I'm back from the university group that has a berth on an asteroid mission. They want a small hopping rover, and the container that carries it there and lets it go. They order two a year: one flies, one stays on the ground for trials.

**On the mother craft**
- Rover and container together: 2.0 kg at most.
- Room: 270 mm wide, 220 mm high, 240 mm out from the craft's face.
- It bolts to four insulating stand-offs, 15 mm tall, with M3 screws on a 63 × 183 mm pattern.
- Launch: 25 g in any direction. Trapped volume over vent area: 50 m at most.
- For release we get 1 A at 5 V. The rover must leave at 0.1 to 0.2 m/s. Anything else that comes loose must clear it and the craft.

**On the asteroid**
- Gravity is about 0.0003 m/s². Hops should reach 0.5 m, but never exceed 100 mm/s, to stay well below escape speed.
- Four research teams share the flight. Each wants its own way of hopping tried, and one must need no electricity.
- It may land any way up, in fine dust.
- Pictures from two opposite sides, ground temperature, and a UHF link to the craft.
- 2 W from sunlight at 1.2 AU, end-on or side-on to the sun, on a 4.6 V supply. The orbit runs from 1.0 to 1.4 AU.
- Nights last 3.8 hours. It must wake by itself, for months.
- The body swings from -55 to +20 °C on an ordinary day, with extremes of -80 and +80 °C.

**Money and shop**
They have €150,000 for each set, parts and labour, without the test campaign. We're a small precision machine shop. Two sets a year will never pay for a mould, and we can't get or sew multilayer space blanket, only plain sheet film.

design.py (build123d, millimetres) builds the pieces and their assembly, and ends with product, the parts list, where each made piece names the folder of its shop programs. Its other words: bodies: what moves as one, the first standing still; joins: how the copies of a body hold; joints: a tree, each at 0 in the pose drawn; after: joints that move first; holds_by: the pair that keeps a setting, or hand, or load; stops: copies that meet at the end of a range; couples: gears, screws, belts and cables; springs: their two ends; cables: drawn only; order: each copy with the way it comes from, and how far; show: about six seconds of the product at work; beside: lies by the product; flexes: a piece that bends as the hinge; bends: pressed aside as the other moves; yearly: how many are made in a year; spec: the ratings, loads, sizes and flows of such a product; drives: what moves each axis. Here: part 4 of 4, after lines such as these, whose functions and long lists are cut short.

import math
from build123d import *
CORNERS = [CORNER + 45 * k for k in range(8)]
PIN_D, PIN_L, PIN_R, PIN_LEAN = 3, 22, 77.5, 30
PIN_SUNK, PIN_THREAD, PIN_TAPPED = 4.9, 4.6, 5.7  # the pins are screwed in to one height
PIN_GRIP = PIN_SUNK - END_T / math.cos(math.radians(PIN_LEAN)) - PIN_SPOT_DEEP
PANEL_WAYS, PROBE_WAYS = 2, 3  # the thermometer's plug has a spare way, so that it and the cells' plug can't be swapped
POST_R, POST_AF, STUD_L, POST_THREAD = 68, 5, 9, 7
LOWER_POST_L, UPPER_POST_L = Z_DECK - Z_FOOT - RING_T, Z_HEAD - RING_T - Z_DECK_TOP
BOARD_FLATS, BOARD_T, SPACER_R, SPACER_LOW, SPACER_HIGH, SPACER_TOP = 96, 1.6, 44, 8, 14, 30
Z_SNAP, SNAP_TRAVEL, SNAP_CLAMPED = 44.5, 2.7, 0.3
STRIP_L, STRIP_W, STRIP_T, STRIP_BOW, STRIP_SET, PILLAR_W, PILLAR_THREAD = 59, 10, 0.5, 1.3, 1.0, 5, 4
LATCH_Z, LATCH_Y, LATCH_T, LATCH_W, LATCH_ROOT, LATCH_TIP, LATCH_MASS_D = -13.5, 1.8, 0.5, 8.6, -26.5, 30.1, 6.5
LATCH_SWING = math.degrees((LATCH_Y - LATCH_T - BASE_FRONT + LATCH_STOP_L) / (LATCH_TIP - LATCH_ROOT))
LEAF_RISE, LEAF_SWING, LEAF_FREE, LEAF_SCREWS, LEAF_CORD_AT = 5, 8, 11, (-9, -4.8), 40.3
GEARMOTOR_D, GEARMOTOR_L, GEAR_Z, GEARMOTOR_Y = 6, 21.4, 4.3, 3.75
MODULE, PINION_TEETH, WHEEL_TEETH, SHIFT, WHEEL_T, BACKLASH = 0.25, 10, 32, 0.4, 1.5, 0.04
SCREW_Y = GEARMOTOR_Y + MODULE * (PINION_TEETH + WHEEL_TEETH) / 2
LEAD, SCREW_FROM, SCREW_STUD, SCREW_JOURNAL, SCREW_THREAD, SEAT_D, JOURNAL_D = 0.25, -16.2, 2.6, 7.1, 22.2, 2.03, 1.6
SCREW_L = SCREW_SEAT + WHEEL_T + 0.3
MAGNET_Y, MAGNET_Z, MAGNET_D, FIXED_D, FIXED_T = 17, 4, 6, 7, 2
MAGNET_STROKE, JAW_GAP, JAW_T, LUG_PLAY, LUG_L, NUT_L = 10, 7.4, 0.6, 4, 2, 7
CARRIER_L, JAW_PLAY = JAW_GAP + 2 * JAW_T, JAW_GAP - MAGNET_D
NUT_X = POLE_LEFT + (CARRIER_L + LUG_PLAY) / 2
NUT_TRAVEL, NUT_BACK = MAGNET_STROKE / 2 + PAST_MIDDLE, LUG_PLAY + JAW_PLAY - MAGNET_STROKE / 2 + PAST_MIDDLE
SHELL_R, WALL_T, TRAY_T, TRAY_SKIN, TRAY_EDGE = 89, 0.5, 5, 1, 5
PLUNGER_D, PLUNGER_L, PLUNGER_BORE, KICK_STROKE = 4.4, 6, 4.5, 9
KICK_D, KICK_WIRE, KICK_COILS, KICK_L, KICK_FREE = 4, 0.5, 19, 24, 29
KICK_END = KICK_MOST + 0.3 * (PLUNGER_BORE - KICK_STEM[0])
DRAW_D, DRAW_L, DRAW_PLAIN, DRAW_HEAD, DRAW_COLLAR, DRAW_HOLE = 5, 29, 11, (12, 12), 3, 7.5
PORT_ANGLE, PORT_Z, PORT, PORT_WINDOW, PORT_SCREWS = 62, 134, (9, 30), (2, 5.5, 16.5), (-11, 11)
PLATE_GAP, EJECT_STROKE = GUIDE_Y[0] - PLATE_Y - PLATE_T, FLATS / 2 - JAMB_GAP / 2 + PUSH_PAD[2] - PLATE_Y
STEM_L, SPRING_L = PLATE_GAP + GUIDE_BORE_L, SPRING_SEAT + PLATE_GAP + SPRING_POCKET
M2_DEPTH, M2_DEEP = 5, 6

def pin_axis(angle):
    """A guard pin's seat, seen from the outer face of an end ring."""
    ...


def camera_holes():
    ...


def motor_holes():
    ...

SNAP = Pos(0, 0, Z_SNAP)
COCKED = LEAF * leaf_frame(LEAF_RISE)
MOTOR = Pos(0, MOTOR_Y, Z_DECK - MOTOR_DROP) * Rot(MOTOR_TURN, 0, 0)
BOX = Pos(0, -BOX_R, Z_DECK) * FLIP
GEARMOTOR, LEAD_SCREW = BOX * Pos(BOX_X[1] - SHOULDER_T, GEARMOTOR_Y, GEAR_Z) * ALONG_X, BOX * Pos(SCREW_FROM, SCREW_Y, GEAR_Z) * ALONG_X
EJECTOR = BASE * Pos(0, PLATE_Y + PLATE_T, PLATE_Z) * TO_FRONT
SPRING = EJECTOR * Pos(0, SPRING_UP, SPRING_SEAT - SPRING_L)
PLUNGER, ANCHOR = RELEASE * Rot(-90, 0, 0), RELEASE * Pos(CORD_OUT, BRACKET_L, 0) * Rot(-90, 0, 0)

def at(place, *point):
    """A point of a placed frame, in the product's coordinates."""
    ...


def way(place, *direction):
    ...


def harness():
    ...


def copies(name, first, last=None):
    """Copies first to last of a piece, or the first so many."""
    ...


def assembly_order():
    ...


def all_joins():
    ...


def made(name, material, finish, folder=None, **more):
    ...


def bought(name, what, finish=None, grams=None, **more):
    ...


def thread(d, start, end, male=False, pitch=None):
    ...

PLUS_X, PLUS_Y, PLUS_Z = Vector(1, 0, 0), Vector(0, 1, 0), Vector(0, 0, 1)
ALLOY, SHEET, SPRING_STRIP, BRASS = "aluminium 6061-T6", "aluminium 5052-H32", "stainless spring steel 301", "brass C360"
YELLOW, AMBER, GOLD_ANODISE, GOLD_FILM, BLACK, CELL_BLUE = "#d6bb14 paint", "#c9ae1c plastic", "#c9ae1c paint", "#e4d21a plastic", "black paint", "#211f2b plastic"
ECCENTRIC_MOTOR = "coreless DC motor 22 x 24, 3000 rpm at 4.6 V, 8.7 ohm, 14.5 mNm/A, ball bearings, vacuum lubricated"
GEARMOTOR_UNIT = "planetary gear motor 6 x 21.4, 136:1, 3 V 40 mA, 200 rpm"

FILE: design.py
# Every screw, stud and guard pin is set with a low-outgassing thread locker against launch and hopper shaking
SCREWS = {
    "ISO10642 M2.5x12": ["Post"], "ISO10642 M2x5": ["Stand"], "ISO10642 M2x6": ["Block", "Plate"], "ISO10642 M2x10": ["Saddle", "Guide"],
    "ISO7045 M1.6x3": ["Bottom"], "ISO7045 M2x4": ["Strip"], "ISO7045 M2x5": ["Motor", "Socket"], "ISO7045 M2x6": ["Bracket"], "ISO7045 M2x10": ["Jamb"], "ISO7045 M2.5x10": ["Hook"],
    "ISO7380 M3x5": ["Base"], "ISO7380 M3x6": ["Tail"], "ISO7380 M3x8": ["Terminal"], "ISO4026 M2x3": ["Set"], "ISO4026 M3x10": ["Jack"],
    "ISO4762 M1.6x3": ["Mass"], "ISO4762 M1.6x4": ["Arm", "Striker"], "ISO4762 M1.6x12": ["Housing"], "ISO4762 M2x5": ["Holder", "Camera"],
    "ISO4762 M2x6": ["Clamp", "Mount"], "ISO4762 M2x10": ["Stop"], "ISO4762 M2x12": ["Cutter"], "ISO4762 M2.5x5": ["Board"], "ISO4762 M2.5x6": ["Latch"],
}
PIECES = [
    made("End ring", ALLOY, "aluminium", threads=[thread(PIN_D, at(pin_axis(a), 0, 0, PIN_GRIP), at(pin_axis(a), 0, 0, PIN_SUNK - PIN_TAPPED)) for a in CORNERS]),
    made("Deck", ALLOY, "aluminium"),
    made("Lower post", ALLOY, "aluminium", threads=[thread(2.5, [0, 0, LOWER_POST_L + STUD_L], [0, 0, LOWER_POST_L + 2], True), thread(2.5, [0, 0, 0], [0, 0, POST_THREAD])]),
    made("Upper post", ALLOY, "aluminium", threads=[thread(2.5, [0, 0, 0], [0, 0, POST_THREAD]), thread(2.5, [0, 0, UPPER_POST_L], [0, 0, UPPER_POST_L - POST_THREAD])]),
    *[made(f"{kind} panel", "FR4", YELLOW) for kind in ("Camera", "Rear", "Diagonal", "Brush", "End")],
    *[made(f"{kind} board", "FR4", "#1c5a34 paint") for kind in ("Processor", "Driver", "Power")],
    made("Guard pin", "aluminium 7075-T6", GOLD_ANODISE, threads=[thread(PIN_D, [0, 0, 0], [0, 0, PIN_THREAD], True)]),
    made("Seat pad", "PPSU", AMBER), made("Push pad", "PPSU", AMBER), made("Antenna foot", "PPSU", "#b9b583 plastic"),
    made("Left brush rail", "PA12", AMBER), made("Right brush rail", "PA12", AMBER), made("Antenna arm", "nickel silver", "#cfc9a4 paint"),
    made("Camera holder", SHEET, BLACK), made("Bimetal stand", SHEET, "aluminium"), made("Bimetal base", ALLOY, "aluminium"),
    made("Bridge", "aluminium 7075-T6", "aluminium"), made("Keeper wire", "stainless steel 304", "stainless steel"),
    # Both strips are a bimetal maker's elements to DIN 1715. TB208/110: 39 ppm/K of curvature, 135 GPa; TB1170: 22 ppm/K, 170 GPa
    bought("Snap strip", f"thermostatic bimetal element TB208/110, 59.2 x 10 x 0.5, set to a bow of {STRIP_SET}", "stainless steel", 2.3, flexible=True),
    bought("Latch strip", "thermostatic bimetal element TB1170, 63.6 x 8.6 x 0.5, flat at -20 C", "stainless steel", 2.2, flexible=True),
    made("Latch mass", "stainless steel 430", "stainless steel"), made("Latch shim", ALLOY, "aluminium"), made("Stop sleeve", "stainless steel 303", "stainless steel"),
    made("Leaf block", ALLOY, "aluminium"), made("Leaf", SPRING_STRIP, "stainless steel", flexible=True), made("Leaf clamp", "stainless steel 304", "stainless steel"),
    made("Striker", BRASS, "brass"), made("Motor mount", ALLOY, "aluminium"), made("Eccentric weight", BRASS, "brass"),
    made("Magnet housing", "PPSU", AMBER), made("Magnet lid", "aluminium 7075-T6", "aluminium"), made("Magnet carrier", "aluminium 7075-T6", "gold"),
    made("Lead screw", "stainless steel 303", "stainless steel",
         threads=[thread(2, [0, 0, SCREW_JOURNAL], [0, 0, SCREW_THREAD], True, LEAD), thread(JOURNAL_D, [0, 0, 0], [0, 0, SCREW_STUD], True)]),
    made("Nut block", BRASS, "brass", threads=[thread(2, [NUT_L / 2, 0, 0], [-NUT_L / 2, 0, 0], pitch=LEAD)]),
    made("Base tray", ALLOY, "aluminium"), made("Base roof", ALLOY, "aluminium"), made("Cover tray", ALLOY, BLACK), made("Key peg", ALLOY, "aluminium"),
    made("Base wall", SHEET, "aluminium"), made("Cover wall", SHEET, BLACK),
    made("Bright jamb", ALLOY, "aluminium"), *[made(f"{kind} jamb", ALLOY, BLACK) for kind in ("Black", "Hook", "Cord")], made("Cover hook", ALLOY, "aluminium"),
    made("Base saddle", "PPSU", "aluminium", "saddle"), made("Cover saddle", "PPSU", "#6b6530 plastic", "saddle"),
    *[made(f"{half} {part}", "PET", GOLD_FILM) for half in ("Base", "Cover") for part in ("wrap", "blanket top")],
    *[made(f"{half} blanket bottom", "PET", GOLD_FILM, inside="#2c2a14 plastic") for half in ("Base", "Cover")],
    made("Stack sleeve", "PET", GOLD_FILM), made("Stack disc", "PET", GOLD_FILM), made("Stack lid", "PET", GOLD_FILM), made("Blanket flap", "PET", GOLD_FILM),
    made("Base sill", "PET", "#dfe3e6 plastic", "sill"), made("Cover sill", "PET", "#26262c plastic", "sill"),
    made("Liner", "PET", "black plastic"), made("Edge tape", "PET", "black plastic"),
    made("Foil patch", "PET", "chrome", "patch"), made("Tape patch", "PET", "#3a3c3c plastic", "patch"), made("Cover band", "PET", "#7d6c18 plastic"),
    bought("Base tie", "lacing cord tie under foil tape", "chrome", 0.1), bought("Cover tie", "lacing cord tie under black tape", "#3a3c3c plastic", 0.1),
    bought("Wall tie", "lacing cord tie under foil tape, 14 x 24", "chrome", 0.1), bought("Lip tab", "polyimide tape tab 10 x 2.5", GOLD_FILM, 0.01),
    bought("Cord yoke", "three-way cord ferrule", "black plastic", 0.3), bought("Cord terminal", "potted M3 eye for 1 mm aramid cord, 800 N", "blackened steel", 0.7),
    made("Ejector guide", ALLOY, "aluminium"), made("Ejector plate", ALLOY, BLACK), made("Ejector stem", "stainless steel 303", "stainless steel"),
    made("Ejector spring", "stainless steel 304", "stainless steel"), made("Kick spring", "stainless steel 304", "stainless steel"),
    made("Release bracket", ALLOY, "aluminium"), made("Kick plunger", BRASS, "brass"),
    made("Draw bolt", "stainless steel 303", "stainless steel", threads=[thread(DRAW_D, [0, 0, DRAW_L], [0, 0, DRAW_PLAIN], True)]),
    bought("Disc stack", "14 disc springs DIN 2093 A10 in series, 330 N at 2.6", "stainless steel", 3.1),
    bought("Tension washer", "ISO7089 M5", "stainless steel"), bought("Tension nut", "ISO7040 M5", "stainless steel"),
    # The foot screws' heads stand beside the live antenna arms, so they must insulate
    bought("Foot screw", "PEEK socket cap screw M1.6 x 6", "#b9b583 plastic", 0.03, threads=[thread(1.6, [0, 0, 0], [0, 0, -6], True)]),
    *[bought(f"{use} screw", size, "stainless steel") for size, uses in SCREWS.items() for use in uses], bought("Side screw", "ISO7045 M2x5", "brass"),
    bought("Washer", "ISO7089 M2", "stainless steel"), bought("Hood washer", "ISO7089 M2.5", "stainless steel"),
    bought("Latch dowel", "ISO2338 1x4"), bought("Guide pin", "ISO2338 2.5x22"), bought("Hook pin", "ISO2338 2x18"),
    bought("Thrust washer", "stainless washer 4 x 1.7 x 0.3", "stainless steel", 0.02), bought("Thrust nut", "ISO4032 M1.6", "stainless steel"),
    bought("Fixed magnet", "MAGNET 7x2"), bought("Moving magnet", "MAGNET 6x6"), bought("Latch magnet", "MAGNET 3x1"), bought("Lamp", "LED 3"),
    bought("Lamp window", "fused silica disc 8 x 0.8", "clear", 0.09, material="glass"),
    bought("Lens collar", "silicone foam ring 22 x 18 x 9, squeezed to 6.2", "black rubber", 0.3, material="foam"),
    bought("Coax grommet", "split PTFE grommet 3 x 1.3 x 3", "white plastic", 0.04),
    bought("Large cell", "glazed triple-junction solar cell 43 x 32.5, 2.4 V 0.22 A", CELL_BLUE, 2.4),
    bought("Small cell", "glazed triple-junction solar cell 21.3 x 21.3, 2.4 V 0.07 A", CELL_BLUE, 0.8),
    bought("Large cell tab", "silver interconnector with bypass diode, 43", "#e6e4dc paint", 0.05), bought("Small cell tab", "silver interconnector with bypass diode, 21", "#e6e4dc paint", 0.03),
    bought("Rear tab", "silver interconnector, 9", "#e6e4dc paint", 0.01),
    bought("Wire dab", "dab of space-grade RTV staking compound", "#a4512a plastic", 0.01), bought("Lead dab", "large dab of space-grade RTV staking compound", "#a4512a plastic", 0.03),
    bought("Vent screen", "PEEK mesh 50 x 11, 35 micron, 30% open", "black plastic", 0.03), bought("Hole screen", "PEEK mesh disc 6, 35 micron", "black plastic", 0.01),
    bought("Bristle tuft", "nylon bristle tuft 1.6 x 7.5", "#e8e8e0 plastic", 0.01),
    bought("Vent filter", "sintered vent filter 5", "stainless steel", 0.15), bought("Thermometer", "Pt1000 temperature probe", "#e4e0c8 plastic", 0.3),
    bought("Antenna feed", "UHF quadrature hybrid feed 5 x 5 x 14", "#cfc9a4 paint", 1.2),
    bought("Camera", "serial camera module 26 x 26 with lens, 3.3 V 0.3 W", "#1b1b20 plastic", 14, threads=[thread(2, [x, y, 0], [x, y, -5]) for x, y in camera_holes()]),
    bought("Storage capacitor", "double-layer capacitor 25 F 2.7 V, 16 x 25, -55 to 85 C", "#20306a plastic", 7.5),
    bought("Separation switch", "moulded reed switch 14 x 3 x 3, normally closed", "black plastic", 0.3),
    *[bought(f"{word} plug", f"JST GH {n}-way top-entry socket with plug", "#e8e2cc plastic", 0.1 * n) for word, n in (("Panel", PANEL_WAYS), ("Probe", PROBE_WAYS))],
    bought("Coax plug", "U.FL socket with plug", "brass", 0.1),
    *[bought(f"{word}-way plug", f"JST GH {n}-way side-entry socket with plug", "#e8e2cc plastic", 0.1 * n) for word, n in (("Two", 2), ("Three", 3), ("Four", 4), ("Five", 5), ("Twelve", 12))],
    # The short and the top spacers keep the deck's and the hood's heat and cold from the stack
    *[bought(f"{word} spacer", f"{stuff} hexagon spacer M2.5 x {length}, male-female", finish, grams,
             threads=[thread(2.5, [0, 0, 0], [0, 0, -stud], True), thread(2.5, [0, 0, length], [0, 0, length - 5.5])])
      for word, stuff, finish, length, stud, grams in (("Short", "PEEK", "#b9b583 plastic", SPACER_LOW, 4, 0.15), ("Long", "aluminium", "aluminium", SPACER_HIGH, 6, 0.5),
                                                       ("Top", "PEEK", "#b9b583 plastic", SPACER_TOP, 6, 0.55))],
    bought("Cord cutter", "nichrome cord cutter 4.6 V 4 W", "#e8e2cc plastic", 0.3), bought("Cover cutter", "open-slot thermal knife cord cutter 5 V 5 W", BLACK, 2),
    bought("Eccentric motor", ECCENTRIC_MOTOR, "nickel", 45, threads=[thread(2, [x, y, 0], [x, y, -3.7]) for x, y in motor_holes()]),
    bought("Eccentric motor shaft", ECCENTRIC_MOTOR, "stainless steel", 0.8),
    bought("Gearmotor", GEARMOTOR_UNIT, "black plastic", 1.1), bought("Gearmotor shaft", GEARMOTOR_UNIT, "stainless steel", 0.1),
    bought("Pinion", "brass pinion, module 0.25, 10 teeth, D bore 1.5", "brass", 0.06), bought("Screw wheel", "brass spur gear, module 0.25, 32 teeth, bore 2", "brass", 0.6),
    bought("Blanket pad", "hook-and-loop pad 25 x 10", "#e8e2cc plastic", 0.3), bought("Blanket button", "blanket stand-off button 5", "#55565a plastic", 0.1),
    bought("Blanket shim", "double-sided tape pad 25 x 10 x 1", "#e8e2cc plastic", 0.1), bought("Fastener back", "backing disc 5 x 0.5 of a blanket fastener", "#77787c plastic", 0.02),
    bought("Charging contact", "two-pole sprung charging contact 20 x 6", "gold", 0.5),
    bought("Umbilical socket", "micro-D socket with foil-wrapped backshell", GOLD_FILM, 10, threads=[thread(2, [SHELL_R + WALL_T, 0, z], [SHELL_R + M2_DEEP, 0, z]) for z in PORT_SCREWS]),
    bought("Terminal box", "foil-wrapped terminal box 24 x 86", "chrome", 20), bought("Harness grommet", "PTFE grommet 6 x 3.3 x 3", "#c8c8c4 plastic", 0.1),
]
JAMBS = {"base": ["Bright jamb-1", "Black jamb-1"], "cover": ["Hook jamb-1", "Cord jamb-1"]}
TRAY_NAMES = {"base": ["Base tray-1", "Base roof-1"], "cover": copies("Cover tray", 2)}

SCREW_TURN, SCREW_BACK = 360 * NUT_TRAVEL / LEAD, 360 * NUT_BACK / LEAD
FLIGHT = MAGNET_STROKE - NUT_TRAVEL - JAW_PLAY

product = {
    "name": "MINERVA-II-2 asteroid hopping rover with its container",
    "yearly": 2,
    "pieces": {name: piece for entry in PIECES for name, piece in entry.items()},
    "bodies": {
        "frame": ["End ring-2"],  # the rover's body; the two loose halves of the container count with it
        "bridge": ["Bridge-1", *copies("Keeper wire", 2)],
        "latch": ["Latch strip-1", "Latch mass-1", "Mass screw-1"],
        "striker": ["Leaf-1", "Striker-1", *copies("Striker screw", 2)],
        "weight": ["Eccentric motor shaft-1", "Eccentric weight-1", "Set screw-1"],
        "pinion": ["Gearmotor shaft-1", "Pinion-1"],
        "screw": ["Lead screw-1", "Screw wheel-1", "Thrust nut-1"],
        "nut": ["Nut block-1"],
        "carrier": ["Magnet carrier-1"],
        "magnet": ["Moving magnet-1"],
        "ejector": ["Ejector plate-1", *copies("Ejector stem", 2), *copies("Plate screw", 2), "Fixed magnet-3"],
        "plunger": ["Kick plunger-1"],
    },
    "joins": all_joins(),
    "joints": [
        # The bridge has no slideway: it rides on the strip's tips, and the strip's hot shape ends its rise
        {"name": "bimetal snap", "type": "slide", "on": "frame", "moves": "bridge", "at": at(SNAP), "axis": PLUS_Z, "range": [-SNAP_CLAMPED, SNAP_TRAVEL], "holds_by": "load"},
        {"name": "bimetal latch", "type": "hinge", "on": "frame", "moves": "latch", "at": at(SNAP, LATCH_ROOT, LATCH_Y - LATCH_T / 2, LATCH_Z), "axis": -PLUS_Z,
         "range": [0, LATCH_SWING], "flexes": "Latch strip-1", "holds_by": "load"},
        {"name": "leaf spring", "type": "hinge", "on": "frame", "moves": "striker", "at": at(COCKED), "axis": -PLUS_X, "range": [0, LEAF_SWING], "flexes": "Leaf-1"},
        {"name": "eccentric", "type": "hinge", "on": "frame", "moves": "weight", "at": at(MOTOR), "axis": way(MOTOR, 0, 0, 1)},
        # Only the end of the return stroke needs the carrier to lag on its lug
        {"name": "magnet screw", "type": "hinge", "on": "frame", "moves": "screw", "at": at(LEAD_SCREW, 0, 0, SCREW_L / 2), "axis": -PLUS_X,
         "range": [-SCREW_BACK, SCREW_TURN], "after": {"carrier flight": NUT_BACK}},
        {"name": "magnet pinion", "type": "hinge", "on": "frame", "moves": "pinion", "at": at(GEARMOTOR), "axis": -PLUS_X},
        {"name": "nut block", "type": "slide", "on": "frame", "moves": "nut", "at": at(BOX, NUT_X, SCREW_Y, GEAR_Z), "axis": PLUS_X, "range": [-NUT_BACK, NUT_TRAVEL], "after": {"carrier flight": NUT_BACK}},
        # The load that holds and throws carrier and magnet is the fixed magnets' pull, 6 N at either end
        {"name": "carrier flight", "type": "slide", "on": "nut", "moves": "carrier", "at": at(BOX, NUT_X, MAGNET_Y, MAGNET_Z), "axis": PLUS_X, "range": [0, LUG_PLAY], "holds_by": "load"},
        {"name": "magnet flight", "type": "slide", "on": "carrier", "moves": "magnet", "at": at(BOX, NUT_X, MAGNET_Y, MAGNET_Z), "axis": PLUS_X, "range": [0, JAW_PLAY], "holds_by": "load"},
        {"name": "ejector", "type": "slide", "on": "frame", "moves": "ejector", "at": at(EJECTOR), "axis": way(EJECTOR, 0, 0, -1), "range": [0, EJECT_STROKE]},
        {"name": "cover kick", "type": "slide", "on": "frame", "moves": "plunger", "at": at(PLUNGER), "axis": way(PLUNGER, 0, 0, 1), "range": [0, KICK_END]},
    ],
    "stops": [
        {"joint": "bimetal snap", "at": -SNAP_CLAMPED, "between": ["Bridge-1", "Bimetal base-1"]},
        {"joint": "bimetal latch", "at": 0, "between": ["Latch mass-1", "Latch shim-1"]},
        {"joint": "bimetal latch", "at": LATCH_SWING, "between": ["Latch strip-1", "Washer-2"]},
        {"joint": "leaf spring", "at": LEAF_SWING, "between": ["Striker-1", "Leaf block-1"]},
        *[{"joint": "carrier flight", "at": end, "between": ["Magnet carrier-1", "Nut block-1"]} for end in (0, LUG_PLAY)],
        *[{"joint": "magnet flight", "at": end, "between": ["Moving magnet-1", "Magnet carrier-1"]} for end in (0, JAW_PLAY)],
        {"joint": "ejector", "at": 0, "between": ["Ejector stem-1", "Ejector guide-1"]},
        {"joint": "ejector", "at": EJECT_STROKE, "between": ["Ejector plate-1", "Jack screw-1"]},
        {"joint": "cover kick", "at": 0, "between": ["Kick plunger-1", "Bright jamb-1"]},
        {"joint": "cover kick", "at": KICK_END, "between": ["Kick plunger-1", "Release bracket-1"]},
    ],
    "couples": [
        {"follows": "magnet pinion", "drive": "magnet screw", "ratio": -WHEEL_TEETH / PINION_TEETH, "between": ["Pinion-1", "Screw wheel-1"]},
        {"follows": "nut block", "drive": "magnet screw", "ratio": LEAD / 360, "between": ["Nut block-1", "Lead screw-1"]},
    ],
    "bends": [["Snap strip-1", "Bridge-1"]],
    "springs": [{"copy": "Ejector spring-1", "from": ["frame", at(SPRING)], "to": ["ejector", at(SPRING, 0, 0, SPRING_L)]},
                {"copy": "Kick spring-1", "from": ["frame", at(PLUNGER, 0, 0, PLUNGER_L + KICK_L)], "to": ["plunger", at(PLUNGER, 0, 0, PLUNGER_L)]}],
    "drives": [
        {"joint": "eccentric", "by": ["Eccentric motor-1", "Eccentric motor shaft-1"], "rated": 0.005, "peak": 0.007, "speed": 18000, "brake": False},
        {"joint": "magnet screw", "by": ["Gearmotor-1", "Gearmotor shaft-1"], "rated": 0.012, "peak": 0.034, "speed": 375, "brake": False},
    ],
    # Rails. Cells: 34 strings of two on ten panels, 4.8 V, together 0.9 A near the Earth and 0.45 A at the asteroid's farthest, each through its
    #   blocking switch (at most 0.1 V lost) and a panel plug to power board J1 to J10. In the container: umbilical, terminal box, charging contact, a diagonal panel's lands and switch.
    #   Store: 4.6 V, 25 F on the power board, fused at 3 A. A series switch ends the charge at 5.0 V, and a shunt holds each half under 2.6 V.
    #   J11 feeds the driver board through a 2 A fuse and a switch that the separation switch on J13 keeps open while the rover is stowed.
    #   J12 feeds the processor board through a 1 A fuse; it makes 3.3 V, 0.5 A. Both supply leads have two wires and two contacts for each pole.
    # Loads. Eccentric motor, 0.5 A at stall: TB6612 bridge A, driver J3. Gearmotor, 50 mA: bridge B at 65% duty, J4. Its end stops, J5: the grounded
    #   carrier touches a fixed magnet and pulls an AND gate in the PWM line low, which the processor reads too; the magnets' leads are bonded with
    #   silver epoxy. If no stop comes, it ends the run on the accelerometer's blow, or after 26 s. Launch wire and leaf cord cutters, 0.9 A, J6 and J7:
    #   each fires only through the arming switch of the wake line and a transistor of its own. These loads work one at a time.
    #   Thermometer: divider, J8. It and the end stops' pull-ups, 5 mA, hang on a line that the processor switches, J2: asleep the rover takes 0.48 mA,
    #   0.26 V of the store in a night. Cameras, 90 mA each: load switches, processor J3 and J4. Lamps, 15 mA each: transistors, J5 to J8. Antenna: radio module, J9.
    #   Accelerometer: on the processor board. The cover's cutter, 1 A: fired by the mother craft through umbilical and terminal box.
    # Stop. There is no button and no brake: the watchdog's reset lets the wake line and the cutters' gates fall.
    "cables": harness(),
    "order": assembly_order(),
    "beside": ["Base blanket bottom-1", "Cover blanket bottom-1"],
    "show": [
        {"move": {"eccentric": 1440}, "seconds": 1.5, "steady": True},
        {"move": {"magnet screw": SCREW_TURN}, "seconds": 1.5, "steady": True},
        {"move": {"carrier flight": FLIGHT, "magnet flight": JAW_PLAY}, "seconds": 0.3},
        {"move": {"bimetal snap": SNAP_TRAVEL, "bimetal latch": LATCH_SWING}, "seconds": 0.4},
        {"move": {"leaf spring": LEAF_SWING}, "seconds": 0.3},
        {"move": {"bimetal snap": 0, "bimetal latch": 0, "ejector": EJECT_STROKE, "cover kick": KICK_STROKE}, "seconds": 1},
        {"move": {"ejector": 0, "cover kick": 0}, "seconds": 0.4},
        {"light": True, "seconds": 0.6},
    ],
    "spec": {"grams": 1600, "volts": 4.6, "watts": 2,  # rover 900 g, container 700 g
             # Both strips follow the body's warmth. The latch trips daily all round the orbit; the snap, at 65 to 71 C, only near the perihelion
             "hot": {"Snap strip-1": 71, "Latch strip-1": 71},
             "mates": [[tray, "M3"] for tray in TRAY_NAMES["base"]]},
}
